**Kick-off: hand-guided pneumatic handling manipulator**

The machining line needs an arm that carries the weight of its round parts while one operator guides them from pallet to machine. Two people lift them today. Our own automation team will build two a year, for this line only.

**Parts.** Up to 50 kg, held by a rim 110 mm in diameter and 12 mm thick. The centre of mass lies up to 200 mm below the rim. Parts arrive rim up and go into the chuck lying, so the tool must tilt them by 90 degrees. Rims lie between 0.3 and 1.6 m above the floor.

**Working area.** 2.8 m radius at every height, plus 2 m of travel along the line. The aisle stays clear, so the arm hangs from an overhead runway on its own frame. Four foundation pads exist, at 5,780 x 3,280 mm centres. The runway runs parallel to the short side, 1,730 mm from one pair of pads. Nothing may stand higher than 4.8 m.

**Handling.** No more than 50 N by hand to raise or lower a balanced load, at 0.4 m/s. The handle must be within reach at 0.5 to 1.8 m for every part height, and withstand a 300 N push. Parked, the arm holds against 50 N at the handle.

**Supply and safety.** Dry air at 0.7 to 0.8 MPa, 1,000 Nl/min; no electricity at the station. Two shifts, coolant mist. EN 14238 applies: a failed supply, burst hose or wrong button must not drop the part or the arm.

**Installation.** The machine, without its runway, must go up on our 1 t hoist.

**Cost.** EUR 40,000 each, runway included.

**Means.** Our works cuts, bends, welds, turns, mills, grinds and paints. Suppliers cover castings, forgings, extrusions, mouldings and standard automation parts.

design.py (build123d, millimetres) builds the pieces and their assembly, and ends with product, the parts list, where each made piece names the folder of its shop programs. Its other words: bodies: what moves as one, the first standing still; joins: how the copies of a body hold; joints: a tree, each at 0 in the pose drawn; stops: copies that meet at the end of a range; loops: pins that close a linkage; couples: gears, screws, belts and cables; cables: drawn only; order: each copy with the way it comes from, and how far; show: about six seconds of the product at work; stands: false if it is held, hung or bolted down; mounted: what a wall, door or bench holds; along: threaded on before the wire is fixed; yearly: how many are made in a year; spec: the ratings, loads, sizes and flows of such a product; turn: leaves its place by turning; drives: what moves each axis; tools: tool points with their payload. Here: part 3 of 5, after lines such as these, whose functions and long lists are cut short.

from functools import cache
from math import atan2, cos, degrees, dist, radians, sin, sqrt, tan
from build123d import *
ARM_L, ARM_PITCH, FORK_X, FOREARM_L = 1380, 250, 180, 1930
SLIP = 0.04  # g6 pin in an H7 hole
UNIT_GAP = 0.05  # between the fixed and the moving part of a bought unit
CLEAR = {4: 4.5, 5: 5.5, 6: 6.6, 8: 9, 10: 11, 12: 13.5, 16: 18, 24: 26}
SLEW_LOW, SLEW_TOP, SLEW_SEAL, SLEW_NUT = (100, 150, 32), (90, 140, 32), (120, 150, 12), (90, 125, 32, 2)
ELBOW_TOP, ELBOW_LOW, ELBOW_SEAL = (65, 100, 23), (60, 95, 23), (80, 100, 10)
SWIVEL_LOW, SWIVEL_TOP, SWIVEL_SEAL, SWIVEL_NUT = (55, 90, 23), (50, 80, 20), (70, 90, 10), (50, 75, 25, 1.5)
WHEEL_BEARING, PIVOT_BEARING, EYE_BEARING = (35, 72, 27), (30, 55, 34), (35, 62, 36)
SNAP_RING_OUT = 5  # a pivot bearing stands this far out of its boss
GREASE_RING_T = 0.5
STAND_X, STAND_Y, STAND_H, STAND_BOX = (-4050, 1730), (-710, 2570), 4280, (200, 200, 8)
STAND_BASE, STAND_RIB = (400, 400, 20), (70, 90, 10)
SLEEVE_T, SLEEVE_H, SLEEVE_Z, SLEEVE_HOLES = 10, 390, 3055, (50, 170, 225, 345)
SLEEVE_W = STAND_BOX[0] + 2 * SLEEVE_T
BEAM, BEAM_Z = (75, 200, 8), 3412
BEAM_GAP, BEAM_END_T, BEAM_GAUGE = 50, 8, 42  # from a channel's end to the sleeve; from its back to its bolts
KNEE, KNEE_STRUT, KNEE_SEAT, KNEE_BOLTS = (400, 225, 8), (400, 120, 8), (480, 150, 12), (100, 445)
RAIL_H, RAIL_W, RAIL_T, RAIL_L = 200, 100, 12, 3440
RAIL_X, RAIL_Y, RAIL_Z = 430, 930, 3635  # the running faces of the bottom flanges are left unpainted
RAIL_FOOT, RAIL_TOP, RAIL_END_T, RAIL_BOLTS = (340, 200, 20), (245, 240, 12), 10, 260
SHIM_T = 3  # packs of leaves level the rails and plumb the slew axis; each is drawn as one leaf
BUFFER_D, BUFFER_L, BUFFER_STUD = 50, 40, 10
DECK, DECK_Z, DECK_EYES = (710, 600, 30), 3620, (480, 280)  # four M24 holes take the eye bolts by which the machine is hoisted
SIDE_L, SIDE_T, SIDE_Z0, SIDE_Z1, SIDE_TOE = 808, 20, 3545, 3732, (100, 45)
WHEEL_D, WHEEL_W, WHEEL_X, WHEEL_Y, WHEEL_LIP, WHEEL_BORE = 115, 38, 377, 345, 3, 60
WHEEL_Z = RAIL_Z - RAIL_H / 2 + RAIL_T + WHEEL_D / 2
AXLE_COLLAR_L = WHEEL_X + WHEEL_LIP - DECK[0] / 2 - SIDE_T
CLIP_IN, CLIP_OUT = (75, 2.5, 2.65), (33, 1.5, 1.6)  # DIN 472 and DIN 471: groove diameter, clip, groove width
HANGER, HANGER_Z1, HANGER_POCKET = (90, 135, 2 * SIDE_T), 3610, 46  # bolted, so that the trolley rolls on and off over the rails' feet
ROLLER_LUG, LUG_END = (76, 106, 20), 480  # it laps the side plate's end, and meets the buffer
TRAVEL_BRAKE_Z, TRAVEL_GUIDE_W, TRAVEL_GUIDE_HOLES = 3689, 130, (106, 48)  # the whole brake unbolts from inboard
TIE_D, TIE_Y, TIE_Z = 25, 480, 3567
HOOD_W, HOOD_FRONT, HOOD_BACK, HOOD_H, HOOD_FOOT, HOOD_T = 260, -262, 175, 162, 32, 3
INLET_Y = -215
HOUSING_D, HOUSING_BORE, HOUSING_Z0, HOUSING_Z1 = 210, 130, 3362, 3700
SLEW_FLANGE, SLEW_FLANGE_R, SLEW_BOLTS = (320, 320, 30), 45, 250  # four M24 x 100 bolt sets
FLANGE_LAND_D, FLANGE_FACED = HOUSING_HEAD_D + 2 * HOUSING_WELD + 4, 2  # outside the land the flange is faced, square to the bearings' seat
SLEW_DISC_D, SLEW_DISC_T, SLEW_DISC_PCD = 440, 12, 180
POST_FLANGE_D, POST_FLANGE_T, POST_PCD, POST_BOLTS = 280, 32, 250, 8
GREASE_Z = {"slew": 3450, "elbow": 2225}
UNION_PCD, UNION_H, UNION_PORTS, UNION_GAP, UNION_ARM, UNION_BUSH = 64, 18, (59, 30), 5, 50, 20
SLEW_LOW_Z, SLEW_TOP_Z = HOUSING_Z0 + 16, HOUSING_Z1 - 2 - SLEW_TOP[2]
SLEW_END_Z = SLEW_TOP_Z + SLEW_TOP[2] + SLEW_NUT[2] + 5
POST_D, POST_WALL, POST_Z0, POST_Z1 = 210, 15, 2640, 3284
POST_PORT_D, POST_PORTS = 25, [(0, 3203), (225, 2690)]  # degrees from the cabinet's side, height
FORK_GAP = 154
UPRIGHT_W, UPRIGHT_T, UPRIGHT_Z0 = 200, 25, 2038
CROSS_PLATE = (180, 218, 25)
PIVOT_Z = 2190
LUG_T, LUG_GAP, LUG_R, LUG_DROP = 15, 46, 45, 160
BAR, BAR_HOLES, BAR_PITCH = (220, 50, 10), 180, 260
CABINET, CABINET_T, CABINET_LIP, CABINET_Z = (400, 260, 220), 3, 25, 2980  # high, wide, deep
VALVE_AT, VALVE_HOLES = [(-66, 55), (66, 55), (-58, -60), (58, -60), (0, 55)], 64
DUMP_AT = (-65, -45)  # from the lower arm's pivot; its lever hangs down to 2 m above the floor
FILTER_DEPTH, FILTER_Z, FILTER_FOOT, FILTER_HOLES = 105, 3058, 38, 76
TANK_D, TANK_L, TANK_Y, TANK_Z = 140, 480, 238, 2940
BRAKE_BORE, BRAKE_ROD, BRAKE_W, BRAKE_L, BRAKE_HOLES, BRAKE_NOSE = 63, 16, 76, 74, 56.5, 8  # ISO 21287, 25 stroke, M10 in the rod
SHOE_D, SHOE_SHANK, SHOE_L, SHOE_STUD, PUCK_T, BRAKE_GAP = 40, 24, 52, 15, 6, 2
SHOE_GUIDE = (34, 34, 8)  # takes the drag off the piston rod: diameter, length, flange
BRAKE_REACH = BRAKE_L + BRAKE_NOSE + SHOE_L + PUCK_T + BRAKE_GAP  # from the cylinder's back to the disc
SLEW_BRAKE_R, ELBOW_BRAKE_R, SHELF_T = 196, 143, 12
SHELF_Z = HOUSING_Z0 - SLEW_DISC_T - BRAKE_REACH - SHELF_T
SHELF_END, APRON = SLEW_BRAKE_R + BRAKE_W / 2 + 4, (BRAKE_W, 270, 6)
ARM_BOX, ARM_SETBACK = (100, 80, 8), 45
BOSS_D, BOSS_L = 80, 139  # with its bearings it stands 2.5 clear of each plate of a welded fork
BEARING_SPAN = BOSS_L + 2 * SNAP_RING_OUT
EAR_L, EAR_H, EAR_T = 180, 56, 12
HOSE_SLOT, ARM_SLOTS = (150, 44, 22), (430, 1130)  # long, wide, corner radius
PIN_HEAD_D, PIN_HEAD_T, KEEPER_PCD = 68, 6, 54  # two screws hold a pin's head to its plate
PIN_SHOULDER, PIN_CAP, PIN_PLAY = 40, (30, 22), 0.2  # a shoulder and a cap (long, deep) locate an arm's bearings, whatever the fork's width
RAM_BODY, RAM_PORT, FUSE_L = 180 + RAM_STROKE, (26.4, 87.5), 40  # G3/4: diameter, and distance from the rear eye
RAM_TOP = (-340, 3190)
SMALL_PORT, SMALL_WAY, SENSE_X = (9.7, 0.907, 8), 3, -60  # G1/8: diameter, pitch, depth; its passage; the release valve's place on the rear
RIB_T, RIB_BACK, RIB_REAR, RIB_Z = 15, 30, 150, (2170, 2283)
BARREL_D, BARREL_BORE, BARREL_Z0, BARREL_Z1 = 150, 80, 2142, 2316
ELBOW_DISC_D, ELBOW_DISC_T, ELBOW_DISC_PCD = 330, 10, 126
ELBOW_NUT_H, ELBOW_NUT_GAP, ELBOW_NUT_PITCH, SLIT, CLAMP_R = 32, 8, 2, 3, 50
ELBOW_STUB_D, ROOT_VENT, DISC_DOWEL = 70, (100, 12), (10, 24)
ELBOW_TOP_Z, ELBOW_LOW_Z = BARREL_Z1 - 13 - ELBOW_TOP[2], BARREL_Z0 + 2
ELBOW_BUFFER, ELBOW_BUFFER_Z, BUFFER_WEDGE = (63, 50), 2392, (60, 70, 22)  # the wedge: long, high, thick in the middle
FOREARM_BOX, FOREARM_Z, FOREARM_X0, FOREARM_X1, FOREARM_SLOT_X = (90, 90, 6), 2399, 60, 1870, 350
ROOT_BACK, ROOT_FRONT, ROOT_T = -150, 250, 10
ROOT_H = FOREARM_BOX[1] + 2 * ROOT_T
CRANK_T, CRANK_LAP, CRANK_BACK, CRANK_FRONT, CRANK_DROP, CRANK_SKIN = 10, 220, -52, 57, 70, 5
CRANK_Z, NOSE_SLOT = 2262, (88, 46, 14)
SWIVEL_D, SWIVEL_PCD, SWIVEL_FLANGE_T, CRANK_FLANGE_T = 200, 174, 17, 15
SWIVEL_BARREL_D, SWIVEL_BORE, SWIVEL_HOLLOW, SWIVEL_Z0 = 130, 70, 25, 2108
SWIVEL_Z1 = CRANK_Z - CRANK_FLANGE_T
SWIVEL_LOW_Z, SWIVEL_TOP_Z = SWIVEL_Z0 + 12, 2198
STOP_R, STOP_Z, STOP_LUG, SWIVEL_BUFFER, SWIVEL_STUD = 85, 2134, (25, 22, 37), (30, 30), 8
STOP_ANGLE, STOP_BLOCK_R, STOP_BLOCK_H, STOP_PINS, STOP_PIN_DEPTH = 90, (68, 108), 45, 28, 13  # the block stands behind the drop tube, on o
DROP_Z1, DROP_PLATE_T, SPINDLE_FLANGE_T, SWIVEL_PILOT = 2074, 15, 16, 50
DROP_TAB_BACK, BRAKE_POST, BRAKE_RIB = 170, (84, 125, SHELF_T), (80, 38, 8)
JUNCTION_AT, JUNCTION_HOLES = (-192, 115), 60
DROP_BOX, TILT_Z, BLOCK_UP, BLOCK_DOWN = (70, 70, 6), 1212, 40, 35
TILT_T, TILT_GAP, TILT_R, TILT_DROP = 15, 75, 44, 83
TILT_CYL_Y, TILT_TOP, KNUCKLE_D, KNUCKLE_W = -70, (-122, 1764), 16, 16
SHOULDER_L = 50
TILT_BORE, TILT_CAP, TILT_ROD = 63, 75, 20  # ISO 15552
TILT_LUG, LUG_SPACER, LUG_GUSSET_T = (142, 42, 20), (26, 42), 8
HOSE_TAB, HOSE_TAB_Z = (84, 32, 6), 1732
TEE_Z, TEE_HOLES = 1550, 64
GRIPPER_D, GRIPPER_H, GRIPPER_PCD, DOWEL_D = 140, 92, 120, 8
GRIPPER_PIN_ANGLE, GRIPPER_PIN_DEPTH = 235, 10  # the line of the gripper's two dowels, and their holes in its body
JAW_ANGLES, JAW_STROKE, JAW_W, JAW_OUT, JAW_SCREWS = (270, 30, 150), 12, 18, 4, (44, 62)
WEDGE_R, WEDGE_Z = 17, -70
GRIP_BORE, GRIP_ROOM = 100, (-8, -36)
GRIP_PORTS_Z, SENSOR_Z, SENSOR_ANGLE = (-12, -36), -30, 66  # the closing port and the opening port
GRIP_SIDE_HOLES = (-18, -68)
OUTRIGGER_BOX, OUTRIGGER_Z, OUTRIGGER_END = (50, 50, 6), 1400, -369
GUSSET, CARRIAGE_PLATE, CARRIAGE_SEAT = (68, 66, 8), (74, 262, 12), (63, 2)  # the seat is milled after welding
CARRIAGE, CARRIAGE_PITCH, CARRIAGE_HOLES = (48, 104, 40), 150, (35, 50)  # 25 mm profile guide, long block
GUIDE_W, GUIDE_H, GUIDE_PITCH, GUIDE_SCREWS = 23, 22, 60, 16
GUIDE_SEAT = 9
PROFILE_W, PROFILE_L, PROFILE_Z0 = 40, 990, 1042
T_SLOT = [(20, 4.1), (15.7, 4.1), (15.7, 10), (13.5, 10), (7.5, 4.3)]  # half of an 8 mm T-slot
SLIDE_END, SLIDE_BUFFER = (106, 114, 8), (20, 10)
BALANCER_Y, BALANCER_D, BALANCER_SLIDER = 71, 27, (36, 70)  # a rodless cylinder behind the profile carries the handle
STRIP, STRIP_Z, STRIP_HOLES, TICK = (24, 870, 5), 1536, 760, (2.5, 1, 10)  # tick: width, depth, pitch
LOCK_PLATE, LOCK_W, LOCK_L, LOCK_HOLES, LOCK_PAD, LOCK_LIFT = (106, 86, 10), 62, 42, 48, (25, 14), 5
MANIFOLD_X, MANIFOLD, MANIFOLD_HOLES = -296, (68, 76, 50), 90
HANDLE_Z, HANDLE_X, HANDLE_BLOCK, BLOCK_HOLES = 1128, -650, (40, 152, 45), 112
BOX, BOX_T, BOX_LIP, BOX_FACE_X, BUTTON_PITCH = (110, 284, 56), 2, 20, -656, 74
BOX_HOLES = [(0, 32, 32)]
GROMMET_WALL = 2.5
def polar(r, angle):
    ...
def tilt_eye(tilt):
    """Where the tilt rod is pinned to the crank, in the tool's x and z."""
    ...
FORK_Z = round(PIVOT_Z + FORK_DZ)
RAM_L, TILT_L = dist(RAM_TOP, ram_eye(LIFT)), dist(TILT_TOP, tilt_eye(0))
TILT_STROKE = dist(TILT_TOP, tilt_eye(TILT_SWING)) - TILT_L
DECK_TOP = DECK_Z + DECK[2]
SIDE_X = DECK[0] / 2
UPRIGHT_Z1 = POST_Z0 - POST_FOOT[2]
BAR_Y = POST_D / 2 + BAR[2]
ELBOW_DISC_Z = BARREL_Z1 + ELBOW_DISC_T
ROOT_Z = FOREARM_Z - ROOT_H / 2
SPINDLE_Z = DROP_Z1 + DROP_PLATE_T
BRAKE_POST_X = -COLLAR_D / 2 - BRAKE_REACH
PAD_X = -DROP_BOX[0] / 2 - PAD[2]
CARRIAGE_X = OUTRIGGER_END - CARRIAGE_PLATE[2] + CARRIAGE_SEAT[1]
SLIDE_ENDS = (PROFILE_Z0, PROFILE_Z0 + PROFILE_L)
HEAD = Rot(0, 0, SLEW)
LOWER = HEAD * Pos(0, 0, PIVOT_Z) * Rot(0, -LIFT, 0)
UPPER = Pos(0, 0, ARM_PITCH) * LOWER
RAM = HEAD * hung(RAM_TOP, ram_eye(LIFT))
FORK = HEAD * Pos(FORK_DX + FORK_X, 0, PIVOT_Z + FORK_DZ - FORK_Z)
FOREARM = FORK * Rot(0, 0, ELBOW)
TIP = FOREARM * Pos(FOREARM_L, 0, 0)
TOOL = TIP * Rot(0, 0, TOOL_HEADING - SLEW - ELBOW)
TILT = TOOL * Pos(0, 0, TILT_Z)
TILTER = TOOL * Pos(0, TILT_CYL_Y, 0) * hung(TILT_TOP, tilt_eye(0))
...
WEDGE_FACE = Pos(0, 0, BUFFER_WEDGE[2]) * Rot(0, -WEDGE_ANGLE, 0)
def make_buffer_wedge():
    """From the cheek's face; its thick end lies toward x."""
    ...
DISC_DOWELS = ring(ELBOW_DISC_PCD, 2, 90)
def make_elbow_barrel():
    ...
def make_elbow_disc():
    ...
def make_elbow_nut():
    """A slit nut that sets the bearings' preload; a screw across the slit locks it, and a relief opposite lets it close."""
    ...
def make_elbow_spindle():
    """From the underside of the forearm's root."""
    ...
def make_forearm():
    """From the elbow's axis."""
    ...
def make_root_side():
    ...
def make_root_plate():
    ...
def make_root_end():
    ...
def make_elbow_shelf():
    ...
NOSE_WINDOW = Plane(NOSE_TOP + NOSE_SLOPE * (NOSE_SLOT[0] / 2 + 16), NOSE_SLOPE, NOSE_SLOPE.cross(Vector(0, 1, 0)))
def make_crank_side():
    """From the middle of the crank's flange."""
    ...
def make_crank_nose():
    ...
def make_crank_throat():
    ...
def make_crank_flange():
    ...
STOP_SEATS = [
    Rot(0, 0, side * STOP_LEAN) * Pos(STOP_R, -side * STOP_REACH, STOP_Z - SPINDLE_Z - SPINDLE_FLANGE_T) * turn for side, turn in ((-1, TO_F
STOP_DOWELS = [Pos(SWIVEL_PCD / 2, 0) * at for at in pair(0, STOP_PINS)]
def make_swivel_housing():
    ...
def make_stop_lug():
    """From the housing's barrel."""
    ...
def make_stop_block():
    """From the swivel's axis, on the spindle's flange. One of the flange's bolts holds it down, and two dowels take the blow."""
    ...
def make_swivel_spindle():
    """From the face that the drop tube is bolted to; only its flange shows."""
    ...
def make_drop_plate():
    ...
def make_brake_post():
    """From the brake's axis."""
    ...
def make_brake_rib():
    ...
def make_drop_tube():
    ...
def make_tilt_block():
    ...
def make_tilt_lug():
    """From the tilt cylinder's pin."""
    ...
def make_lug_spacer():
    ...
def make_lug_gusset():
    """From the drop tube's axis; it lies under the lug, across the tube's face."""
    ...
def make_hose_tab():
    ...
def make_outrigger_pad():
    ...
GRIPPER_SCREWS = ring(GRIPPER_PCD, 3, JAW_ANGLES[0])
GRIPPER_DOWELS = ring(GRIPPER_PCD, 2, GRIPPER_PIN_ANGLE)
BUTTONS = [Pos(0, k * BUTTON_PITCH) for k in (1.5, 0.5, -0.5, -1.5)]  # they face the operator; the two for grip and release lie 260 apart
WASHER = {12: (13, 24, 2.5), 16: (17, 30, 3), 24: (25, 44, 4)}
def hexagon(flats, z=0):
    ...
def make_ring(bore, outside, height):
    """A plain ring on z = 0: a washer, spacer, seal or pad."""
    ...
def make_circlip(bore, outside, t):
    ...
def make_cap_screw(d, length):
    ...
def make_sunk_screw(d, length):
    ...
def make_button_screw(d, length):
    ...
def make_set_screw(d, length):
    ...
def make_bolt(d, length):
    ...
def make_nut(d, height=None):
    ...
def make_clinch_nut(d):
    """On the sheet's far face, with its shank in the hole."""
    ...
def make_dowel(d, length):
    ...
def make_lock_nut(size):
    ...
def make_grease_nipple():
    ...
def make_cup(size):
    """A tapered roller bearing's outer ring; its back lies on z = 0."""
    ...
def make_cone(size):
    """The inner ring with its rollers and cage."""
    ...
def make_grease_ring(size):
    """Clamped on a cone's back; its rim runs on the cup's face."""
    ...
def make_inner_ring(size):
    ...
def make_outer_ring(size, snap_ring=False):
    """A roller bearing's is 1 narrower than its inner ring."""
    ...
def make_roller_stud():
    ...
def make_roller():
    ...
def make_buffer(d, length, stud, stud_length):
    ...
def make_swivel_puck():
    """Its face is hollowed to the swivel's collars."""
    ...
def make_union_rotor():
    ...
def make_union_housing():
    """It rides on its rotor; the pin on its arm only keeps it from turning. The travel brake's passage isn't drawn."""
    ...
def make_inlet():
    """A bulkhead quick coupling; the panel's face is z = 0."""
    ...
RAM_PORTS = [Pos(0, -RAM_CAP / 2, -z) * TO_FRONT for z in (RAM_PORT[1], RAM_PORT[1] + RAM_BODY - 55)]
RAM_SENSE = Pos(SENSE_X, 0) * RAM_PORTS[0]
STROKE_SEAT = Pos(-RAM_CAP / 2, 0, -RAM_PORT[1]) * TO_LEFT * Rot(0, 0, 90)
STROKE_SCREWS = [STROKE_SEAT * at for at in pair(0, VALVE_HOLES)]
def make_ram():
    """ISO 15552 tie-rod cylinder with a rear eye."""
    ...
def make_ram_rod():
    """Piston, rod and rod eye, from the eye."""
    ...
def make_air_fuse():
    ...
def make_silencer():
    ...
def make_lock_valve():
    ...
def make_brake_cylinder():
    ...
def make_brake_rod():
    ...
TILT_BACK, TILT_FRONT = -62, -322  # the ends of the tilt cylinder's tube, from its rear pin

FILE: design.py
@cache
def make_tilt_rod():
    """Piston, rod, nut and knuckle, from the knuckle's eye."""
    top, low, piston = TILT_L + TILT_BACK, TILT_L + TILT_FRONT + TILT_STROKE, TILT_BORE - UNIT_GAP
    with BuildPart() as rod:
        revolve(half_section([(0, 42), (28, 42), (28, 72, 2), (TILT_ROD, 72), (TILT_ROD, low), (piston, low), (piston, top), (0, top)]), Axis.Z)
        extrude(hexagon(24, 72), 8)
        extrude(outline([(-16, -18, 12), (16, -18, 12), (16, 44), (-16, 44)], Plane.XZ), KNUCKLE_W / 2, both=True)
        with Locations(TO_FRONT):
            Hole(KNUCKLE_D / 2)
    return rod.part


def jaw_section(gap):
    """The T of a jaw, or with a gap that of its way."""
    w, neck, top, step, low = 17.5 + gap, JAW_W / 2 + gap, -66 + gap, -80 - gap, -GRIPPER_H - JAW_OUT
    return [(-w, top), (w, top), (w, step), (neck, step), (neck, low), (-neck, low), (-neck, step), (-w, step)]


GRIP_PORTS = [Pos(0, GRIPPER_D / 2, z) * TO_BACK for z in GRIP_PORTS_Z]
SENSOR_SEAT = Rot(0, 0, SENSOR_ANGLE) * Pos(GRIPPER_D / 2 - 5, 0, SENSOR_Z) * TO_RIGHT


@cache
def make_gripper_body():
    """From its mounting face. Air above the piston, with the spring, shuts the jaws; air below it opens them."""
    top, low = GRIP_ROOM
    with BuildPart() as body:
        revolve(half_section([
            (0, 0), (GRIPPER_D, 0, 1), (GRIPPER_D, -GRIPPER_H, 1), (0, -GRIPPER_H), (0, -90), (78, -90), (78, -48), (24 + UNIT_GAP, -48), (24 + UNIT_GAP, low),
            (GRIP_BORE, low), (GRIP_BORE, top), (0, top)]), Axis.Z)
        for angle in JAW_ANGLES:
            mouth = Plane(polar(28, angle), polar(1, angle + 90), polar(1, angle))
            extrude(outline(jaw_section(UNIT_GAP), mouth), GRIPPER_D / 2, mode=Mode.SUBTRACT)
        with Locations([Rot(0, 0, angle + side * 36) * Pos(GRIPPER_D / 2, 0) for angle in JAW_ANGLES for side in (-1, 1)]):
            Box(10, 6, GRIPPER_H, align=UNDER, mode=Mode.SUBTRACT)  # sensor grooves
        with Locations(GRIP_PORTS):
            sink(SMALL_PORT[0], SMALL_PORT[2])
        with Locations([Pos(0, GRIPPER_D / 2, z) * TO_BACK for z in (top - 2, low + 2)]):
            sink(SMALL_WAY, (GRIPPER_D - GRIP_BORE) / 2 + 1)  # from each port to its end of the bore
        with Locations([Rot(0, 0, JAW_ANGLES[0] + turn) * Pos(GRIPPER_D / 2, 0, z) * TO_RIGHT for turn in (-60, 60) for z in GRIP_SIDE_HOLES]):
            sink(6, 8)  # for sensor brackets
        with Locations(SENSOR_SEAT):
            sink(4, 12)
        with Locations(GRIPPER_SCREWS):
            sink(10, 20)
        with Locations(GRIPPER_DOWELS):
            sink(DOWEL_D + SLIP, GRIPPER_PIN_DEPTH)
    return body.part


@cache
def make_gripper_piston():
    """Piston, rod and the three wedge fins, at mid stroke. The chamfers leave both passages open at the stroke's ends."""
    d, top, low = GRIP_BORE - UNIT_GAP, GRIP_ROOM[0] - JAW_STROKE / 2, GRIP_ROOM[1] + JAW_STROKE / 2
    with BuildPart() as piston:
        revolve(half_section([(0, top), (d, top, 4), (d, low, 4), (24, low), (24, -57), (0, -57)]), Axis.Z)
        for angle in JAW_ANGLES:
            with BuildSketch(Plane.XZ.rotated((0, 0, angle))):
                with Locations((14.5, WEDGE_Z)):
                    Rectangle(29, 26)
                with Locations((WEDGE_R, WEDGE_Z)):
                    SlotCenterToCenter(JAW_STROKE * sqrt(2) + 1, 6 + UNIT_GAP, rotation=-45, mode=Mode.SUBTRACT)
            extrude(amount=3, both=True)
    return piston.part


@cache
def make_gripper_jaw():
    with BuildPart() as jaw:
        extrude(outline(jaw_section(0), Plane.YZ.offset(36)), GRIPPER_D / 2 - 36, dir=(1, 0, 0))
        with Locations([Pos(24, y, WEDGE_Z - 2) for y in (-5.1, 5.1)]):
            Box(26, 3.8, 11)
        with Locations(Pos(WEDGE_R, 0, WEDGE_Z) * TO_FRONT):
            Cylinder(3, 14)
        with Locations([Pos(r, 0, -GRIPPER_H - JAW_OUT) * DOWN for r in JAW_SCREWS]):
            sink(8, 16)
    return jaw.part


def port_stud(d):
    """The start of the half section of a fitting, d across, that is screwed into a G1/8 port."""
    return [(0, -6), (SMALL_PORT[0], -6, 0.5), (SMALL_PORT[0], 0), (d, 0)]


@cache
def make_grip_valve():
    with BuildPart() as valve:
        revolve(half_section([*port_stud(22), (22, 34, 1), (0, 34)]), Axis.Z)
        extrude(hexagon(13, 34), 6)
    return valve.part


@cache
def make_grip_tee():
    """It swivels on its stud; its branches lie along x."""
    with BuildPart() as tee:
        revolve(half_section([*port_stud(14), (14, 24, 1), (0, 24)]), Axis.Z)
        extrude(hexagon(12, 24), 5)
        with Locations(Pos(0, 0, 16) * TO_RIGHT):
            Cylinder(5.5, 24)
    return tee.part


@cache
def make_grip_sensor():
    """From the floor of the gripper's groove, in which its foot stands."""
    with BuildPart() as sensor:
        Box(6, 26, 6, align=ON)
        with Locations((0, 0, 6)):
            Box(12, 26, 20, align=ON)
        Hole(CLEAR[4] / 2)
    return sensor.part


@cache
def make_carriage():
    """Its back lies on z = 0, and the rail runs along y."""
    w, length, h = CARRIAGE
    with BuildPart() as carriage:
        Box(w, length, h - 5.5, align=ON)
        extrude(outline(guide_section(UNIT_GAP), Plane.XZ), length, both=True, mode=Mode.SUBTRACT)
        with Locations([at * DOWN for at in corners(*CARRIAGE_HOLES)]):
            sink(6, 8)
    return carriage.part


def guide_section(gap):
    w, foot, top = GUIDE_W / 2 + gap, CARRIAGE[2], CARRIAGE[2] - GUIDE_H - gap
    half = [(w, foot), (w, foot - 7), (w - 3.5, foot - 9), (w - 3.5, foot - 13), (w, foot - 16 + gap), (w, top)]
    return half + [(-x, z) for x, z in half[::-1]]


GUIDE_HOLES = [(k - (GUIDE_SCREWS - 1) / 2) * GUIDE_PITCH for k in range(GUIDE_SCREWS)]


@cache
def make_guide_rail():
    with BuildPart() as rail:
        extrude(outline(guide_section(0), Plane.XZ), PROFILE_L / 2 - 1, both=True)
        with Locations([Pos(0, y, CARRIAGE[2] - GUIDE_H) * DOWN for y in GUIDE_HOLES]):
            CounterBoreHole(3.5, 5.5, GUIDE_SEAT)
    return rail.part


@cache
def make_balancer_tube():
    """Of a magnetically coupled rodless cylinder."""
    with BuildPart() as tube:
        revolve(half_section([(0, 0), (34, 0), (34, 24), (BALANCER_D, 24), (BALANCER_D, PROFILE_L - 24), (34, PROFILE_L - 24), (34, PROFILE_L), (0, PROFILE_L)]), Axis.Z)
        with Locations(Pos(0, 0, PROFILE_L), DOWN):
            sink(8, 20)
        with Locations((0, 0, PROFILE_L - 24)):
            sink(25, PROFILE_L - 48)
    return tube.part


BALANCER_AXIS = Pos(0, 0, BALANCER_Y - CARRIAGE_PLATE[0] / 2 - LOCK_PLATE[2]) * TO_FRONT


@cache
def make_balancer_slider():
    """From the lock plate's face; the tube runs along y."""
    with BuildPart() as slider:
        with Locations(BALANCER_AXIS):
            Box(BALANCER_SLIDER[0], BALANCER_SLIDER[0], BALANCER_SLIDER[1])
            Hole((BALANCER_D + UNIT_GAP) / 2)
    return slider.part


@cache
def make_balancer_yoke():
    """The cylinder's floating mount: its ears carry the slider, and leave it 2 of play all round."""
    ear = BALANCER_SLIDER[1] / 2
    with BuildPart() as yoke:
        extrude(blank((LOCK_W, 2 * ear + 12)), 4)
        with Locations(pair(0, 2 * ear + 6)):
            Box(LOCK_W, 6, 44, align=ON)
        with Locations(BALANCER_AXIS):
            Hole(BALANCER_D / 2 + 2)
        with Locations(corners(LOCK_HOLES, LOCK_HOLES)):
            Hole(CLEAR[6] / 2)
    return yoke.part


@cache
def make_tool_manifold():
    """From its foot on the outrigger."""
    with BuildPart() as manifold:
        extrude(blank((MANIFOLD_HOLES + 18, 30), 6), 4)
        with BuildSketch():
            with Locations((0, -MANIFOLD[1] / 2)):
                RectangleRounded(*MANIFOLD[:2], 16)
        extrude(amount=MANIFOLD[2])
        with Locations(pair(MANIFOLD_HOLES)):
            Hole(CLEAR[6] / 2)
    return manifold.part


@cache
def make_tee_block():
    with BuildPart() as block:
        extrude(blank((18, TEE_HOLES + 16), 4), 4)
        Box(44, 44, 30, align=ON)
        with Locations(pair(0, TEE_HOLES)):
            Hole(CLEAR[6] / 2)
    return block.part


def valve_foot():
    with BuildSketch() as foot:
        RectangleRounded(44, VALVE_HOLES + 14, 4)
        with Locations(pair(0, VALVE_HOLES)):
            Circle(CLEAR[5] / 2, mode=Mode.SUBTRACT)
    return foot.sketch


@cache
def make_regulator():
    with BuildPart() as regulator:
        extrude(valve_foot(), 4)
        Box(50, 48, 60, align=ON)
        revolve(half_section([(0, 60), (46, 60), (30, 95), (14, 95), (14, 105), (36, 105, 1), (36, 125, 3), (0, 125)]), Axis.Z)
    return regulator.part


@cache
def make_booster():
    with BuildPart() as booster:
        extrude(valve_foot(), 4)
        Box(70, 48, 85, align=ON)
        revolve(half_section([(0, 85), (46, 85), (40, 110, 3), (0, 110)]), Axis.Z)
    return booster.part


@cache
def make_release_valve():
    with BuildPart() as valve:
        revolve(half_section([*port_stud(16), (16, 8), (32, 8), (32, 52, 1), (20, 52), (20, 68, 2), (0, 68)]), Axis.Z)
        extrude(hexagon(17), 8)
    return valve.part


@cache
def make_stroke_valve():
    """From its foot on the rear cap; its head reaches down beside the barrel, to the magnet of the bottomed piston."""
    with BuildPart() as valve:
        extrude(valve_foot(), 4)
        with Locations((-30, 0)):
            Box(90, 20, 20, align=ON)
        with Locations((-62, 0)):
            Box(26, 20, 4, align=UNDER)
    return valve.part


@cache
def make_dump_valve():
    """Both ports look up, and its lever hangs down."""
    with BuildPart() as valve:
        extrude(valve_foot(), 4)
        Box(56, 48, 38, align=ON)
        Cylinder(9, 44, align=ON)
        with Locations(Pos(0, 0, 44) * Rot(0, 0, 25) * Pos(0, 12)):
            Box(14, 160, 4, align=(Align.CENTER, Align.MAX, Align.MIN))
    return valve.part


@cache
def make_intensifier():
    with BuildPart() as intensifier:
        extrude(valve_foot(), 4)
        Box(60, 48, 30, align=ON)
        revolve(half_section([(0, 30), (44, 30), (44, 115), (48, 115), (48, 130, 2), (0, 130)]), Axis.Z)
    return intensifier.part


@cache
def make_valve_block():
    with BuildPart() as block:
        extrude(valve_foot(), 4)
        Box(84, 48, 30, align=ON)
        with Locations((0, 0, 30)):
            with GridLocations(21, 0, 4, 1):
                Box(18, 48, 45, align=ON)
    return block.part

@cache
def make_filter_regulator():
    """From the cabinet's wall, y up, level with its ports."""
    with BuildPart() as unit:
        with Locations((0, FILTER_FOOT)):
            Box(FILTER_HOLES + 16, 20, 3, align=ON)
        with Locations((0, 4)):
            Box(60, 64, 66, align=ON)
        with Locations(Pos(0, 0, 35) * Rot(-90, 0, 0)):
            Cylinder(17, 88, align=ON)  # knob
            Cylinder(24, 135, align=UNDER)  # bowl
        with Locations(Pos(0, 0, 35) * TO_RIGHT):
            Cylinder(13, 150)  # ports with their elbows
        with Locations((0, 0, 66)):
            Cylinder(22, 16, align=ON)  # gauge
        with Locations([Pos(0, FILTER_FOOT, 3) * at for at in pair(FILTER_HOLES)]):
            sink(CLEAR[5], 3)
    return unit.part


@cache
def make_receiver():
    """Upright, with two saddle feet toward -y."""
    end, foot = TANK_L / 2, BAR_Y - TANK_Y
    with BuildPart() as tank:
        revolve(outline([(0, -end), (TANK_D / 2, -end, 22), (TANK_D / 2, end, 22), (0, end)], Plane.XZ), Axis.Z)
        for z in (CABINET_Z - TANK_Z + side * BAR_PITCH / 2 for side in (-1, 1)):
            with Locations((0, foot, z)):
                Box(BAR[0] - 10, 5, 40, align=(Align.CENTER, Align.MIN, Align.CENTER))
                Box(120, -foot, 5, align=(Align.CENTER, Align.MIN, Align.CENTER))
                with Locations([at * TO_FRONT for at in pair(BAR_HOLES)]):
                    sink(CLEAR[8], 5)
        with Locations(Pos(TANK_D / 2 - 5, -10, 125) * TO_RIGHT):
            Cylinder(12, 28, align=ON)  # G1/2 port with its elbow
        with Locations((-30, 0, -end), (30, 0, -end)):
            Cylinder(9, 24, align=UNDER)  # safety valve and drain cock
        revolve(outline([(0, 3 - end), (TANK_D / 2 - 3, 3 - end, 19), (TANK_D / 2 - 3, end - 3, 19), (0, end - 3)], Plane.XZ), Axis.Z, mode=Mode.SUBTRACT)
    return tank.part


@cache
def make_junction():
    with BuildPart() as block:
        extrude(blank((44, JUNCTION_HOLES + 16), 4), 6)
        Box(44, 44, 36, align=ON)
        with Locations(pair(0, JUNCTION_HOLES)):
            Hole(CLEAR[6] / 2)
    return block.part


@cache
def make_grommet(hole, length=5):
    """A rubber bush that is pushed into a hole, down to its flange."""
    bore, t = hole - 2 * GROMMET_WALL, GROMMET_WALL
    with BuildPart() as grommet:
        revolve(half_section([(bore, -length), (hole, -length, 0.8), (hole, 0), (hole + 2 * t, 0), (hole + 2 * t, t, 1), (bore, t, 0.8)]), Axis.Z)
    return grommet.part


@cache
def make_trim(slot, wall):
    """Rubber edge trim round a hose slot, down to its flange."""
    (long, wide, r), t = slot, GROMMET_WALL
    with BuildPart() as trim:
        extrude(window(long, wide, r), -wall - 1)
        extrude(window(long + 2 * t, wide + 2 * t, r + t), t)
        extrude(window(long - 2 * t, wide - 2 * t, r - t), wall + 1, both=True, mode=Mode.SUBTRACT)
    return trim.part


@cache
def make_hose_clamp():
    """A P-clip with its hose along y."""
    with BuildPart() as clamp:
        extrude(blank((22, 16), 3), 2)
        with Locations(Pos(-22, 0, 13) * TO_FRONT):
            Cylinder(13, 16)
        with Locations((-16, 0)):
            Box(12, 16, 2, align=ON)
        with Locations(Pos(-22, 0, 13) * TO_FRONT):
            Hole(11.5)
        Hole(CLEAR[6] / 2)
    return clamp.part


# ---- Places that several copies share ----
WHEELS = [at * Pos(0, 0, WHEEL_X - SIDE_X - SIDE_T) for at in AXLES]
BEARINGS = [at * turn * Pos(0, 0, BOSS_L / 2 + SNAP_RING_OUT - PIVOT_BEARING[2]) for at in PIVOTS for turn in (Pos(), DOWN)]
SLEW_LOW_AT, SLEW_TOP_AT = Pos(0, 0, SLEW_LOW_Z + SLEW_LOW[2]) * DOWN, Pos(0, 0, SLEW_TOP_Z)
ELBOW_LOW_AT, ELBOW_TOP_AT = FORK * Pos(0, 0, ELBOW_LOW_Z + ELBOW_LOW[2]) * DOWN, FORK * Pos(0, 0, ELBOW_TOP_Z)
SWIVEL_LOW_AT, SWIVEL_TOP_AT = TIP * Pos(0, 0, SWIVEL_LOW_Z + SWIVEL_LOW[2]) * DOWN, TIP * Pos(0, 0, SWIVEL_TOP_Z)
ELBOW_NUT_AT = FORK * Pos(0, 0, BARREL_Z0 - ELBOW_NUT_GAP - ELBOW_NUT_H) * Rot(0, 0, 3)
BRAKE_BACKS = [brake * Pos(0, 0, -SHELF_T) * DOWN * at for brake in BRAKES[::2] for at in corners(BRAKE_HOLES, BRAKE_HOLES)]
BRAKE_FRONTS = [[brake * Pos(0, 0, BRAKE_L + SHOE_GUIDE[2]) * at for at in corners(BRAKE_HOLES, BRAKE_HOLES)] for brake in BRAKES]
PUCKS = [at * Pos(0, 0, BRAKE_L + BRAKE_NOSE + SHOE_L) for at in BRAKES]
DUMP = HEAD * Pos(DUMP_AT[0], HEAD_SPAN / 2, PIVOT_Z + DUMP_AT[1]) * TO_BACK
VALVES = [CASE * Pos(x, y, CABINET_T) for x, y in VALVE_AT]
SHELL = CASE * Rot(0, 0, 90)
FILTER = HEAD * Pos(CABINET[1] / 2, -BAR_Y - FILTER_DEPTH, FILTER_Z) * TO_RIGHT
JUNCTION = TOOL * Pos(*JUNCTION_AT, SPINDLE_Z)
TAB = TOOL * Pos(-(DROP_BOX[0] + HOSE_TAB[0]) / 2, 12, HOSE_TAB_Z) * TO_BACK
MANIFOLD_AT = TOOL * Pos(MANIFOLD_X, OUTRIGGER_BOX[0] / 2, OUTRIGGER_Z) * TO_BACK
TEE = TOOL * Pos(-DROP_BOX[0] / 2, 10, TEE_Z) * TO_LEFT
SLIDER = SLIDE * Pos(0, CARRIAGE_PLATE[0] / 2 + LOCK_PLATE[2], OUTRIGGER_Z) * TO_BACK
STAND = [Pos(x, y) for y in STAND_Y for x in STAND_X]
BEAM_WAYS = [(0, 1), (2, 1), (0, 3), (2, 3)]  # quarter turns from +x in which each post's cross beam and side beam leave it
KNEES = [at * Rot(0, 0, 90 * turn) * Pos(SLEEVE_W / 2, 0, BEAM_Z - BEAM[1] / 2 - KNEE_SEAT[2]) for at, turns in zip(STAND, BEAM_WAYS) for turn in turns]
BEAM_KNEES = [(1, 3), (5, 7), (2, 6), (4, 8)]  # those on which the two cross beams and the two side beams lie
RAIL_FEET = [Pos(side * RAIL_X, y, RAIL_Z - RAIL_H / 2 - RAIL_FOOT[2]) for side in (-1, 1) for y in STAND_Y]
RAIL_SCREWS = [foot * Pos(0, BEAM_GAUGE) * at for foot in RAIL_FEET for at in pair(RAIL_BOLTS)]
END_SEATS = [SLIDE * Pos(0, y, z) * turn * Pos(0, 0, SLIDE_END[2]) for y in (0, BALANCER_Y) for z, turn in zip(SLIDE_ENDS, (DOWN, Pos()))]
CARRIAGES = TOOL * Pos(CARRIAGE_X, 0, OUTRIGGER_Z) * TO_LEFT
GUIDE = TOOL * Pos(CARRIAGE_X, 0, PROFILE_Z0 + PROFILE_L / 2) * TO_LEFT
SCALE = SLIDE * Pos(0, -PROFILE_W / 2, STRIP_Z) * TO_FRONT
BLOCK = SLIDE * Pos(-PROFILE_W / 2, 0, HANDLE_Z) * TO_LEFT
JAW_PLATES = [jaw * Pos(0, 0, 2 - GRIPPER_H - JAW_OUT) * DOWN for jaw in JAWS]
GRIP_SENSOR = GRIPPER * SENSOR_SEAT
PANEL = [box * at * DOWN for box in BOXES for at in BUTTONS]
BOX_GROMMETS = [at * Pos(x, side * BOX[1] / 2, z) * Rot(-side * 90, 0, 0) for at in BOXES for side in (1, -1) for x, z, _ in BOX_HOLES]
SLOT_LIP = PROFILE_W / 2 - T_SLOT[1][0]
HOOD_TOP = DECK_TOP + HOOD_H + HOOD_T
CRANK_Y = -TILT_GAP / 2 - TILT_T
INLET = Pos(0, INLET_Y, HOOD_TOP)
WEDGES = [FORK * Pos(WEDGE_X, side * FORK_SPAN / 2, ELBOW_BUFFER_Z) * turn for side, turn in ((-1, TO_FRONT * Rot(0, 0, 180)), (1, TO_BACK))]
STOP_BLOCK = TOOL * Rot(0, 0, STOP_ANGLE) * Pos(0, 0, SPINDLE_Z + SPINDLE_FLANGE_T)
LUG_SEAT = TIP * Rot(0, 0, STOP_ANGLE) * Pos(SWIVEL_BARREL_D / 2, 0, STOP_Z) * TO_RIGHT
FLANGE_Z = DECK_Z - SLEW_FLANGE[2]
KNUCKLE = TOOL * Pos(tilt_eye(0)[0], -TILT_GAP / 2, tilt_eye(0)[1]) * TO_FRONT  # on the crank's inner face
TILT_NUTS = [TILTER * TO_BACK * Pos(0, 0, SHOULDER_L / 2), KNUCKLE * DOWN]
VALVE_SCREWS = [valve * at for valve in VALVES for at in pair(0, VALVE_HOLES)]
GROMMETS = [SHELL * at for at, _ in CABINET_PORTS]
FILTER_SCREWS = [FILTER * Pos(0, FILTER_FOOT) * at for at in pair(FILTER_HOLES)]
DOOR_SCREWS = [SHELL * Pos(0, 0, CABINET[2]) * at for at in lid_screws(CABINET, CABINET_LIP)]
LID_SCREWS = [box * Pos(0, 0, BOX[2]) * at for box in BOXES for at in lid_screws(BOX, BOX_LIP)]
SLOTS = [*[LOWER * Pos(x, 0, -ARM_BOX[1] / 2) for x in ARM_SLOTS], FOREARM * Pos(FOREARM_SLOT_X, 0, FOREARM_Z - FOREARM_BOX[1] / 2)]
NOSE = TIP * Pos(0, 0, CRANK_Z) * NOSE_WINDOW.location

if __name__ == "__main__":
    assembly = Compound(children=[
        # Stand
        *[at * make_stand_base() for at in STAND],  # Stand base
        *[at * Pos(0, 0, STAND_BASE[2]) * Rot(0, 0, turn) * make_stand_post() for at, turn in zip(STAND, (0, 180, 0, 0))],  # Stand post
        *[at * Rot(0, 0, 90 * k) * Pos(STAND_BOX[0] / 2, STAND_RIB[2] / 2, STAND_BASE[2]) * TO_FRONT * make_stand_rib() for at in STAND for k in range(4)],  # Stand rib
        *[at * Rot(0, 0, 90 * k) * Pos(STAND_BOX[0] / 2, 0, SLEEVE_Z) * TO_RIGHT * make_sleeve_plate() for at in STAND for k in range(4)],  # Sleeve plate
        *[at * Pos(0, y) * TO_FRONT * make_knee_plate() for at in KNEES for y in (-KNEE_STRUT[1] / 2, KNEE_STRUT[1] / 2 + KNEE[2])],  # Knee plate
        *[at * Pos(KNEE[0] / 2, 0, -KNEE[1] / 2 - 6) * Rot(0, -degrees(atan2(KNEE[1] - 12, KNEE[0] - 12)), 0) * make_knee_strut() for at in KNEES],  # Knee strut
        *[at * make_knee_seat() for at in KNEES],  # Knee seat
        *[Pos(sum(STAND_X) / 2, y, BEAM_Z) * Rot(0, 0, 90) * make_cross_beam() for y in STAND_Y],  # Cross beam
        *[Pos(sum(STAND_X) / 2, y, BEAM_Z) * Rot(0, 0, -90) * make_cross_beam_face() for y in STAND_Y],  # Cross beam face
        *[Pos(x, sum(STAND_Y) / 2, BEAM_Z) * Rot(0, 0, turn) * make_side_beam() for x in STAND_X for turn in (0, 180)],  # Side beam
        *[at * Pos(BEAM_GAP, 0, KNEE_SEAT[2] + BEAM[1] / 2) * TO_LEFT * make_beam_end() for at in KNEES],  # Beam end
        *[knee * Pos(0, 0, KNEE_SEAT[2] + BEAM[2]) * at * make_bolt(12, 25) for knee in KNEES for at in KNEE_SCREWS],  # Knee bolt
        # Runway
        *[Pos(side * RAIL_X, RAIL_Y, RAIL_Z) * Rot(0, 0, turn) * make_rail() for side in (-1, 1) for turn in (0, 180)],  # Rail
        *[at * make_rail_foot() for at in RAIL_FEET],  # Rail foot
        *[at * Pos(0, 0, -SHIM_T) * make_rail_shim() for at in RAIL_FEET],  # Rail shim
        *[at * Pos(0, 0, RAIL_FOOT[2]) * make_bolt(16, 50) for at in RAIL_SCREWS],  # Rail bolt
        *[at * Pos(0, 0, -SHIM_T - BEAM[2]) * DOWN * make_nut(16) for at in RAIL_SCREWS],  # Rail nut
        *[at * Pos(0, RAIL_TOP[1] / 2 - 20, RAIL_H / 2) * make_rail_top() for at in RAIL_ENDS],  # Rail top
        *[at * TO_FRONT * make_rail_end() for at in RAIL_ENDS[::2]],  # Rail end
        *[at * make_rail_stop() for at in RAIL_STOPS],  # Rail stop
        *[block * at * Pos(0, 0, 2 * RAIL_T) * make_bolt(12, 45) for block in RAIL_STOPS for at in RAIL_STOP_HOLES],  # Stop bolt
        *[at * BUFFER_SEAT * make_buffer(BUFFER_D, BUFFER_L, 10, BUFFER_STUD) for at in RAIL_STOPS],  # Buffer
        # Trolley
        Pos(0, 0, DECK_Z) * make_deck(),  # Deck-1
        *[Rot(0, 0, turn) * Pos(SIDE_X, 0, WHEEL_Z) * TO_RIGHT * make_trolley_side() for turn in (0, 180)],  # Trolley side
        *[Pos(0, y, TIE_Z) * TO_RIGHT * make_tie_rod() for y in (-TIE_Y, TIE_Y)],  # Tie rod
        *[at * flip * make_roller_lug() for at, flip in zip(SIDE_ROLLERS, [DOWN, Pos(0, 0, -ROLLER_LUG[2])] * 2)],  # Roller lug
        *[at * make_roller_hanger() for at in HANGERS],  # Roller hanger
        *[hanger * Pos(0, 0, -HANGER[2]) * at * DOWN * make_bolt(12, 35) for hanger in HANGERS for at in HANGER_HOLES],  # Hanger bolt
        *[at * make_roller_stud() for at in ROLLERS],  # Roller stud
        *[at * make_roller() for at in ROLLERS],  # Roller
        *[at * Pos(0, 0, -ROLLER_LUG[2]) * DOWN * make_nut(20) for at in ROLLERS],  # Roller nut
        *[at * make_axle() for at in AXLES],  # Axle
        *[at * Pos(0, 0, -SIDE_T) * DOWN * make_ring(*WASHER[24]) for at in AXLES],  # Axle washer
        *[at * Pos(0, 0, -SIDE_T - WASHER[24][2]) * DOWN * make_nut(24) for at in AXLES],  # Axle nut
        *[at * Pos(0, 0, AXLE_COLLAR_L + WHEEL_BEARING[2]) * make_circlip(CLIP_OUT[0], 41, CLIP_OUT[1]) for at in AXLES],  # Axle circlip
        *[at * make_wheel() for at in WHEELS],  # Wheel
        *[at * Pos(0, 0, WHEEL_LIP) * make_inner_ring(WHEEL_BEARING) for at in WHEELS],  # Wheel inner ring
        *[at * Pos(0, 0, WHEEL_LIP) * make_outer_ring(WHEEL_BEARING) for at in WHEELS],  # Wheel outer ring
        *[at * Pos(0, 0, WHEEL_LIP + WHEEL_BEARING[2]) * make_circlip(63, *CLIP_IN[:2]) for at in WHEELS],  # Wheel circlip
        Pos(0, 0, DECK_TOP) * Rot(0, 0, 90) * make_hood(),  # Hood-1
        *[Pos(x, y, DECK_TOP + HOOD_T) * make_cap_screw(6, 12) for x, y in HOOD_SCREWS],  # Hood screw
        INLET * make_inlet(),  # Air inlet-1
        INLET * Pos(0, 0, -HOOD_T) * DOWN * make_nut(22),  # Hood nut-1
        Pos(0, 0, SLEW_END_Z) * make_union_housing(),  # Union housing-1
        # Slew
        Pos(0, 0, HOUSING_Z0) * make_slew_housing(),  # Slew housing-1
        Pos(0, 0, FLANGE_Z) * make_slew_flange(),  # Slew flange-1
        *[Rot(0, 0, 45 + 90 * k) * Pos(SLEW_BOLTS / sqrt(2), 0, DECK_Z - FLANGE_FACED) * make_slew_shim() for k in range(4)],  # Slew shim
        *[at * Pos(0, 0, DECK_Z - 60) * DOWN * make_bolt(16, 60) for at in SLEW_JACKS],  # Jack screw
        *[at * Pos(0, 0, FLANGE_Z) * DOWN * make_nut(16) for at in SLEW_JACKS],  # Jack nut
        *[at * Pos(0, 0, DECK_TOP + WASHER[24][2]) * make_bolt(24, 100) for at in corners(SLEW_BOLTS, SLEW_BOLTS)],  # Slew bolt
        *[at * Pos(0, 0, z) * make_ring(*WASHER[24]) for z in (DECK_TOP, FLANGE_Z - WASHER[24][2]) for at in corners(SLEW_BOLTS, SLEW_BOLTS)],  # Slew washer
        *[at * Pos(0, 0, FLANGE_Z - WASHER[24][2]) * DOWN * make_nut(24) for at in corners(SLEW_BOLTS, SLEW_BOLTS)],  # Slew nut
        Pos(0, 0, HOUSING_Z0 - SLEW_DISC_T) * make_slew_disc(),  # Slew disc-1
        *[Pos(0, 0, HOUSING_Z0 - SLEW_DISC_T) * at * DOWN * make_cap_screw(8, 25) for at in ring(SLEW_DISC_PCD, 6)],  # Slew disc screw
        Pos(0, 0, HOUSING_Z0 + 2) * make_ring(*SLEW_SEAL),  # Slew seal-1
        SLEW_LOW_AT * make_cup(SLEW_LOW),  # Slew lower cup-1
        SLEW_LOW_AT * make_cone(SLEW_LOW),  # Slew lower cone-1
        SLEW_TOP_AT * make_cup(SLEW_TOP),  # Slew upper cup-1
        SLEW_TOP_AT * make_cone(SLEW_TOP),  # Slew upper cone-1
        SLEW_TOP_AT * make_grease_ring(SLEW_TOP),  # Slew grease ring-1
        SLEW_TOP_AT * Pos(0, 0, SLEW_TOP[2] + GREASE_RING_T) * make_lock_nut(SLEW_NUT),  # Slew lock nut-1
        HEAD * Pos(0, 0, POST_Z1) * make_slew_spindle(),  # Slew spindle-1
        HEAD * Pos(0, 0, POST_Z1) * make_spindle_flange(),  # Spindle flange-1
        HEAD * Pos(0, 0, SLEW_END_Z) * make_union_rotor(),  # Union rotor-1
        *[HEAD * Pos(0, 0, SLEW_END_Z + 10) * at * make_cap_screw(6, 20) for at in ring(UNION_PCD, 3)],  # Union screw
        Pos(0, HOUSING_D / 2, GREASE_Z["slew"]) * TO_BACK * make_grease_nipple(),  # Grease nipple-1
        FORK * Pos(-BARREL_D / 2, 0, GREASE_Z["elbow"]) * TO_LEFT * make_grease_nipple(),  # Grease nipple-2
        # Head
        HEAD * Pos(0, 0, POST_Z0) * make_post(),  # Post-1
        *[HEAD * at * make_grommet(POST_PORT_D, POST_WALL + 2) for at in PORTS],  # Post grommet
        HEAD * Pos(0, 0, POST_Z1 - POST_FLANGE_T) * make_post_flange(),  # Post flange-1
        *[HEAD * Pos(0, 0, POST_Z1 - POST_FLANGE_T) * at * DOWN * make_cap_screw(12, 60) for at in ring(POST_PCD, POST_BOLTS, 180 / POST_BOLTS)],  # Post screw
        HEAD * Pos(0, 0, UPRIGHT_Z1) * make_post_foot(),  # Post foot-1
        *[HEAD * Pos(0, y, PIVOT_Z) * TO_FRONT * make_upright() for y in (-FORK_GAP / 2, HEAD_SPAN / 2)],  # Upright
        HEAD * Pos(0, 0, UPRIGHT_Z0 - CROSS_PLATE[2]) * make_cross_plate(),  # Cross plate-1
        *[HEAD * Pos(RAM_TOP[0], y, RAM_TOP[1]) * TO_FRONT * make_cylinder_lug() for y in (-LUG_GAP / 2, LUG_SPAN / 2)],  # Cylinder lug
        *[HEAD * Pos(0, y, CABINET_Z) * TO_FRONT * at * make_mount_bar() for y in (-POST_D / 2, BAR_Y) for at in pair(0, BAR_PITCH)],  # Mount bar
        HEAD * Pos(0, 0, SHELF_Z) * make_brake_shelf(),  # Brake shelf-1
        HEAD * Pos(POST_D / 2, SHELF_T / 2, SHELF_Z) * TO_FRONT * make_brake_gusset(),  # Brake gusset-1
        HEAD * Pos(SHELF_END, 0, SHELF_Z + SHELF_T / 2 - APRON[1] / 2) * TO_RIGHT * make_brake_apron(),  # Brake apron-1
        *[at * make_brake_cylinder() for at in BRAKES],  # Brake cylinder
        *[at * make_brake_rod() for at in BRAKES],  # Brake rod
        *[at * Pos(0, 0, BRAKE_L + BRAKE_NOSE) * make_brake_shoe() for at in BRAKES],  # Brake shoe
        *[at * Pos(0, 0, BRAKE_L) * make_brake_guide() for at in BRAKES[:3]],  # Brake guide
        BRAKES[3] * Pos(0, 0, BRAKE_L) * make_travel_guide(),  # Travel guide-1
        *[PUCKS[k] * make_ring(0, SHOE_D - 1, PUCK_T) for k in (0, 1, 3)],  # Brake puck
        PUCKS[2] * make_swivel_puck(),  # Swivel puck-1
        *[at * make_cap_screw(8, 25) for at in BRAKE_BACKS],  # Brake screw
        *[at * make_cap_screw(8, 20) for k in (0, 2, 3) for at in BRAKE_FRONTS[k]],  # Brake guide screw
        *[at * Pos(0, 0, SHELF_T) * make_cap_screw(8, 35) for at in BRAKE_FRONTS[1]],  # Elbow brake screw
        *[BRAKES[3] * Pos(0, 0, BRAKE_L) * at * DOWN * make_cap_screw(8, 25) for at in corners(*TRAVEL_GUIDE_HOLES)],  # Travel brake screw
        SHELL * make_cabinet(),  # Cabinet-1
        SHELL * Pos(0, CABINET[1] / 2) * TO_FRONT * make_cabinet_side(),  # Cabinet side-1
        SHELL * Pos(0, CABINET_T - CABINET[1] / 2) * TO_FRONT * make_filter_side(),  # Filter side-1
        *[at * make_grommet(20) for at in [*GROMMETS[:3], Pos(0, UNION_ARM, HOOD_TOP)]],  # Hose grommet
        *[at * make_grommet(25) for at in GROMMETS[3:5]],  # Supply grommet
        GROMMETS[6] * make_grommet(42),  # Bundle grommet-1
        SHELL * Pos(0, 0, CABINET[2]) * make_cabinet_door(),  # Cabinet door-1
        *[at * Pos(0, 0, CABINET_T) * make_button_screw(5, 10) for at in DOOR_SCREWS],  # Door screw
        *[at * Pos(0, 0, -CABINET_T) * DOWN * make_clinch_nut(5) for at in VALVE_SCREWS + DOOR_SCREWS + FILTER_SCREWS],  # Cabinet nut
        *[CASE * Pos(0, 0, CABINET_T) * at * make_cap_screw(8, 12) for at in corners(BAR_HOLES, BAR_PITCH)],  # Cabinet screw
        *[at * make_regulator() for at in VALVES[:2]],  # Balance regulator
        VALVES[2] * make_booster(),  # Booster-1
        VALVES[3] * make_valve_block(),  # Valve block-1
        VALVES[4] * make_intensifier(),  # Intensifier-1
        DUMP * make_dump_valve(),  # Dump valve-1
        *[at * Pos(0, 0, 4) * make_cap_screw(5, 10) for at in VALVE_SCREWS + [DUMP * at for at in pair(0, VALVE_HOLES)]],  # Valve screw
        FILTER * make_filter_regulator(),  # Filter regulator-1
        *[at * Pos(0, 0, 3) * make_cap_screw(5, 10) for at in FILTER_SCREWS],  # Filter screw
        HEAD * Pos(0, TANK_Y, TANK_Z) * make_receiver(),  # Receiver-1
        *[HEAD * Pos(0, BAR_Y + 5, CABINET_Z) * TO_BACK * at * make_cap_screw(8, 16) for at in corners(BAR_HOLES, BAR_PITCH)],  # Receiver screw
        # Parallelogram
        LOWER * make_lower_arm(),  # Lower arm-1
        *[at * DOWN * make_trim(HOSE_SLOT, ARM_BOX[2]) for at in SLOTS],  # Slot trim
        UPPER * make_upper_arm(),  # Upper arm-1
        *[at * make_boss() for at in PIVOTS],  # Boss
        *[LOWER * Pos(0, y, 0) * TO_FRONT * make_tail_plate() for y in (-ARM_BOX[0] / 2, TAIL_SPAN / 2)],  # Tail plate
        *[at * Rot(0, 0, turn) * Pos(0, 0, z) * make_arm_ear() for at, turn in zip(PIVOTS[1:], (180, 0, 180)) for z in (ARM_BOX[0] / 2, -ARM_BOX[0] / 2 - EAR_T)],  # Arm ear
        *[at * make_inner_ring(PIVOT_BEARING) for at in BEARINGS],  # Pivot inner ring
        *[at * make_outer_ring(PIVOT_BEARING, True) for at in BEARINGS],  # Pivot outer ring
        *[at * make_head_pin() for at in PINS[0:4:2]],  # Head pin
        *[at * make_fork_pin() for at in PINS[1:4:2]],  # Fork pin
        PINS[4] * make_lug_pin(),  # Lug pin-1
        PINS[5] * make_tail_pin(),  # Tail pin-1
        *[at * Pos(0, 0, PIN_HEAD_T) * hole * make_cap_screw(6, 16) for at in PINS for hole in pair(KEEPER_PCD)],  # Keeper screw
        *[at * DOWN * Pos(0, 0, (BEARING_SPAN + PIN_PLAY) / 2) * make_pin_cap() for at in PIVOTS],  # Pin cap
        *[at * DOWN * Pos(0, 0, (BEARING_SPAN + PIN_PLAY) / 2 + PIN_CAP[0]) * make_bolt(10, 25) for at in PIVOTS],  # Pin screw

        *[EYES[1] * turn * Pos(0, 0, EYE_BEARING[2] / 2) * make_tail_spacer() for turn in (Pos(), DOWN)],  # Tail spacer
        EYES[1] * Pos(0, 0, -EYE_BEARING[2] / 2) * make_inner_ring(EYE_BEARING),  # Eye inner ring-1
        EYES[1] * Pos(0, 0, -EYE_BEARING[2] / 2) * make_outer_ring(EYE_BEARING),  # Eye outer ring-1
        RAM * make_ram(),  # Lift cylinder-1
        RAM * Pos(0, 0, -RAM_L) * make_ram_rod(),  # Lift rod-1
        *[RAM * at * make_air_fuse() for at in RAM_PORTS],  # Air fuse
        RAM * RAM_PORTS[0] * Pos(0, 0, FUSE_L) * make_lock_valve(),  # Lock valve-1
        RAM * RAM_PORTS[1] * Pos(0, 0, FUSE_L) * make_silencer(),  # Silencer-1
        RAM * RAM_SENSE * make_release_valve(),  # Release valve-1
        RAM * STROKE_SEAT * make_stroke_valve(),  # Stroke valve-1
        *[RAM * at * Pos(0, 0, 4) * make_cap_screw(5, 16) for at in STROKE_SCREWS],  # Stroke screw
        # Elbow
        *[FORK * Pos(-FORK_X, y, FORK_Z) * TO_FRONT * make_cheek() for y in (-FORK_GAP / 2, FORK_SPAN / 2)],  # Cheek
        *[FORK * Pos(0, 0, z) * make_fork_rib() for z in RIB_Z],  # Fork rib
        *[FORK * Pos(0, 0, z) * Rot(0, 0, 180) * make_rear_rib() for z in RIB_Z],  # Rear rib
        *[at * make_buffer_wedge() for at in WEDGES],  # Buffer wedge
        *[at * WEDGE_FACE * make_buffer(*ELBOW_BUFFER, 10, BUFFER_STUD) for at in WEDGES],  # Elbow buffer
        FORK * Pos(0, 0, BARREL_Z0) * make_elbow_barrel(),  # Elbow barrel-1
        FORK * Pos(0, 0, BARREL_Z1) * make_elbow_disc(),  # Elbow disc-1
        *[FORK * Pos(0, 0, ELBOW_DISC_Z) * at * make_sunk_screw(8, 20) for at in ring(ELBOW_DISC_PCD, 6)],  # Elbow disc screw
        *[FORK * Pos(0, 0, ELBOW_DISC_Z - DISC_DOWEL[1]) * at * make_dowel(*DISC_DOWEL) for at in DISC_DOWELS],  # Disc dowel
        FORK * Pos(0, 0, BARREL_Z1 - 1 - ELBOW_SEAL[2]) * make_ring(*ELBOW_SEAL),  # Elbow seal-1
        ELBOW_TOP_AT * make_cup(ELBOW_TOP),  # Elbow upper cup-1
        ELBOW_TOP_AT * make_cone(ELBOW_TOP),  # Elbow upper cone-1
        ELBOW_LOW_AT * make_cup(ELBOW_LOW),  # Elbow lower cup-1
        ELBOW_LOW_AT * make_cone(ELBOW_LOW),  # Elbow lower cone-1
        ELBOW_LOW_AT * make_grease_ring(ELBOW_LOW),  # Elbow grease ring-1
        ELBOW_NUT_AT * make_elbow_nut(),  # Elbow nut-1
        ELBOW_NUT_AT * Pos(CLAMP_R, 20, ELBOW_NUT_H / 2) * TO_BACK * make_cap_screw(8, 35),  # Clamp screw-1
        FOREARM * Pos(0, 0, ROOT_Z) * make_elbow_spindle(),  # Elbow spindle-1
        # Forearm
        FOREARM * Pos(0, 0, FOREARM_Z) * make_forearm(),  # Forearm-1
        *[FOREARM * Pos(0, y, FOREARM_Z) * TO_FRONT * make_root_side() for y in (-FOREARM_BOX[0] / 2, FOREARM_BOX[0] / 2 + ROOT_T)],  # Root side
        *[FOREARM * Pos(0, 0, z) * make_root_plate() for z in (ROOT_Z, ROOT_Z + ROOT_H - ROOT_T)],  # Root plate
        FOREARM * Pos(ROOT_BACK + 2, 0, FOREARM_Z) * TO_RIGHT * make_root_end(),  # Root end-1
        FOREARM * Pos(0, -ELBOW_BRAKE_R, ELBOW_DISC_Z + BRAKE_REACH - BRAKE_L - SHOE_GUIDE[2] - SHELF_T) * make_elbow_shelf(),  # Elbow shelf-1
        *[TIP * Pos(0, y, CRANK_Z) * TO_FRONT * make_crank_side() for y in (-FOREARM_BOX[0] / 2, FOREARM_BOX[0] / 2 + CRANK_T)],  # Crank side
        TIP * Pos(0, 0, CRANK_Z) * make_crank_nose(),  # Crank nose-1
        NOSE * make_trim(NOSE_SLOT, CRANK_SKIN),  # Nose trim-1
        TIP * Pos(0, 0, CRANK_Z) * make_crank_throat(),  # Crank throat-1
        TIP * Pos(0, 0, SWIVEL_Z1) * make_crank_flange(),  # Crank flange-1
        # Swivel
        TIP * Pos(0, 0, SWIVEL_Z0) * make_swivel_housing(),  # Swivel housing-1
        *[TIP * Pos(0, 0, CRANK_Z) * at * make_bolt(10, 50) for at in ring(SWIVEL_PCD, 6, 30)],  # Swivel bolt
        *[TIP * Pos(0, 0, SWIVEL_Z1 - SWIVEL_FLANGE_T) * at * DOWN * make_nut(10) for at in ring(SWIVEL_PCD, 6, 30)],  # Swivel nut
        *[TIP * Pos(0, 0, SWIVEL_Z1 + 45) * at * make_set_screw(10, 45) for at in ring(SWIVEL_PCD, 6)],  # Levelling screw
        *[TIP * Pos(0, 0, CRANK_Z) * at * make_nut(10) for at in ring(SWIVEL_PCD, 6)],  # Levelling nut
        TIP * Pos(0, 0, SWIVEL_Z0 + 1) * make_ring(*SWIVEL_SEAL),  # Swivel seal-1
        SWIVEL_LOW_AT * make_cup(SWIVEL_LOW),  # Swivel lower cup-1
        SWIVEL_LOW_AT * make_cone(SWIVEL_LOW),  # Swivel lower cone-1
        SWIVEL_TOP_AT * make_cup(SWIVEL_TOP),  # Swivel upper cup-1
        SWIVEL_TOP_AT * make_cone(SWIVEL_TOP),  # Swivel upper cone-1
        SWIVEL_TOP_AT * Pos(0, 0, SWIVEL_TOP[2]) * make_lock_nut(SWIVEL_NUT),  # Swivel lock nut-1
        TOOL * Pos(0, 0, SPINDLE_Z) * make_swivel_spindle(),  # Swivel spindle-1
        LUG_SEAT * make_stop_lug(),  # Stop lug-1
        STOP_BLOCK * make_stop_block(),  # Stop block-1
        *[STOP_BLOCK * at * Pos(0, 0, -14) * make_dowel(DOWEL_D, 24) for at in STOP_DOWELS],  # Stop dowel
        *[STOP_BLOCK * at * make_buffer(*SWIVEL_BUFFER, 8, SWIVEL_STUD) for at in STOP_SEATS],  # Swivel buffer
        *[TOOL * Pos(0, 0, DROP_Z1) * at * DOWN * make_bolt(10, 45) for at in ring(SWIVEL_PCD, 6, 30)],  # Drop bolt
        *[TOOL * Pos(0, 0, SPINDLE_Z + SPINDLE_FLANGE_T) * at * make_nut(10) for at in ring(SWIVEL_PCD, 6, STOP_ANGLE + 60)[:5]],  # Drop nut
        # Drop tube
        TOOL * Pos(0, 0, DROP_Z1) * make_drop_plate(),  # Drop plate-1
        BRAKES[2] * Pos(0, 0, -BRAKE_POST[2]) * make_brake_post(),  # Brake post-1
        *[TOOL * Pos(BRAKE_POST_X, y + BRAKE_RIB[2] / 2, SPINDLE_Z) * TO_FRONT * make_brake_rib() for y in (-BRAKE_HOLES / 2, BRAKE_HOLES / 2)],  # Brake rib
        JUNCTION * make_junction(),  # Hose junction-1
        *[JUNCTION * Pos(0, 0, 6) * at * make_cap_screw(6, 20) for at in pair(0, JUNCTION_HOLES)],  # Junction screw
        TILT * Pos(0, 0, BLOCK_UP) * make_drop_tube(),  # Drop tube-1
        TILT * make_tilt_block(),  # Tilt block-1
        TOOL * Pos(TILT_TOP[0], TILT_CYL_Y + TILT_LUG[2] / 2, TILT_TOP[1]) * TO_FRONT * make_tilt_lug(),  # Tilt lug-1
        TOOL * Pos(-LUG_SPACER[0] / 2, -DROP_BOX[1] / 2, TILT_TOP[1] - 16 + LUG_SPACER[1] / 2) * TO_FRONT * make_lug_spacer(),  # Lug spacer-1
        TOOL * Pos(0, 0, TILT_TOP[1] - 16 - LUG_GUSSET_T) * make_lug_gusset(),  # Lug gusset-1
        TAB * make_hose_tab(),  # Hose tab-1
        TAB * Pos(0, 0, HOSE_TAB[2]) * make_hose_clamp(),  # Hose clamp-1
        TAB * Pos(0, 0, HOSE_TAB[2] + 2) * make_cap_screw(6, 10),  # Tab screw-1
        TEE * make_tee_block(),  # Tee block-1
        *[TEE * Pos(0, 0, 4) * at * make_cap_screw(6, 10) for at in pair(0, TEE_HOLES)],  # Tee screw
        TOOL * Pos(PAD_X, 0, OUTRIGGER_Z) * TO_RIGHT * make_outrigger_pad(),  # Outrigger pad-1
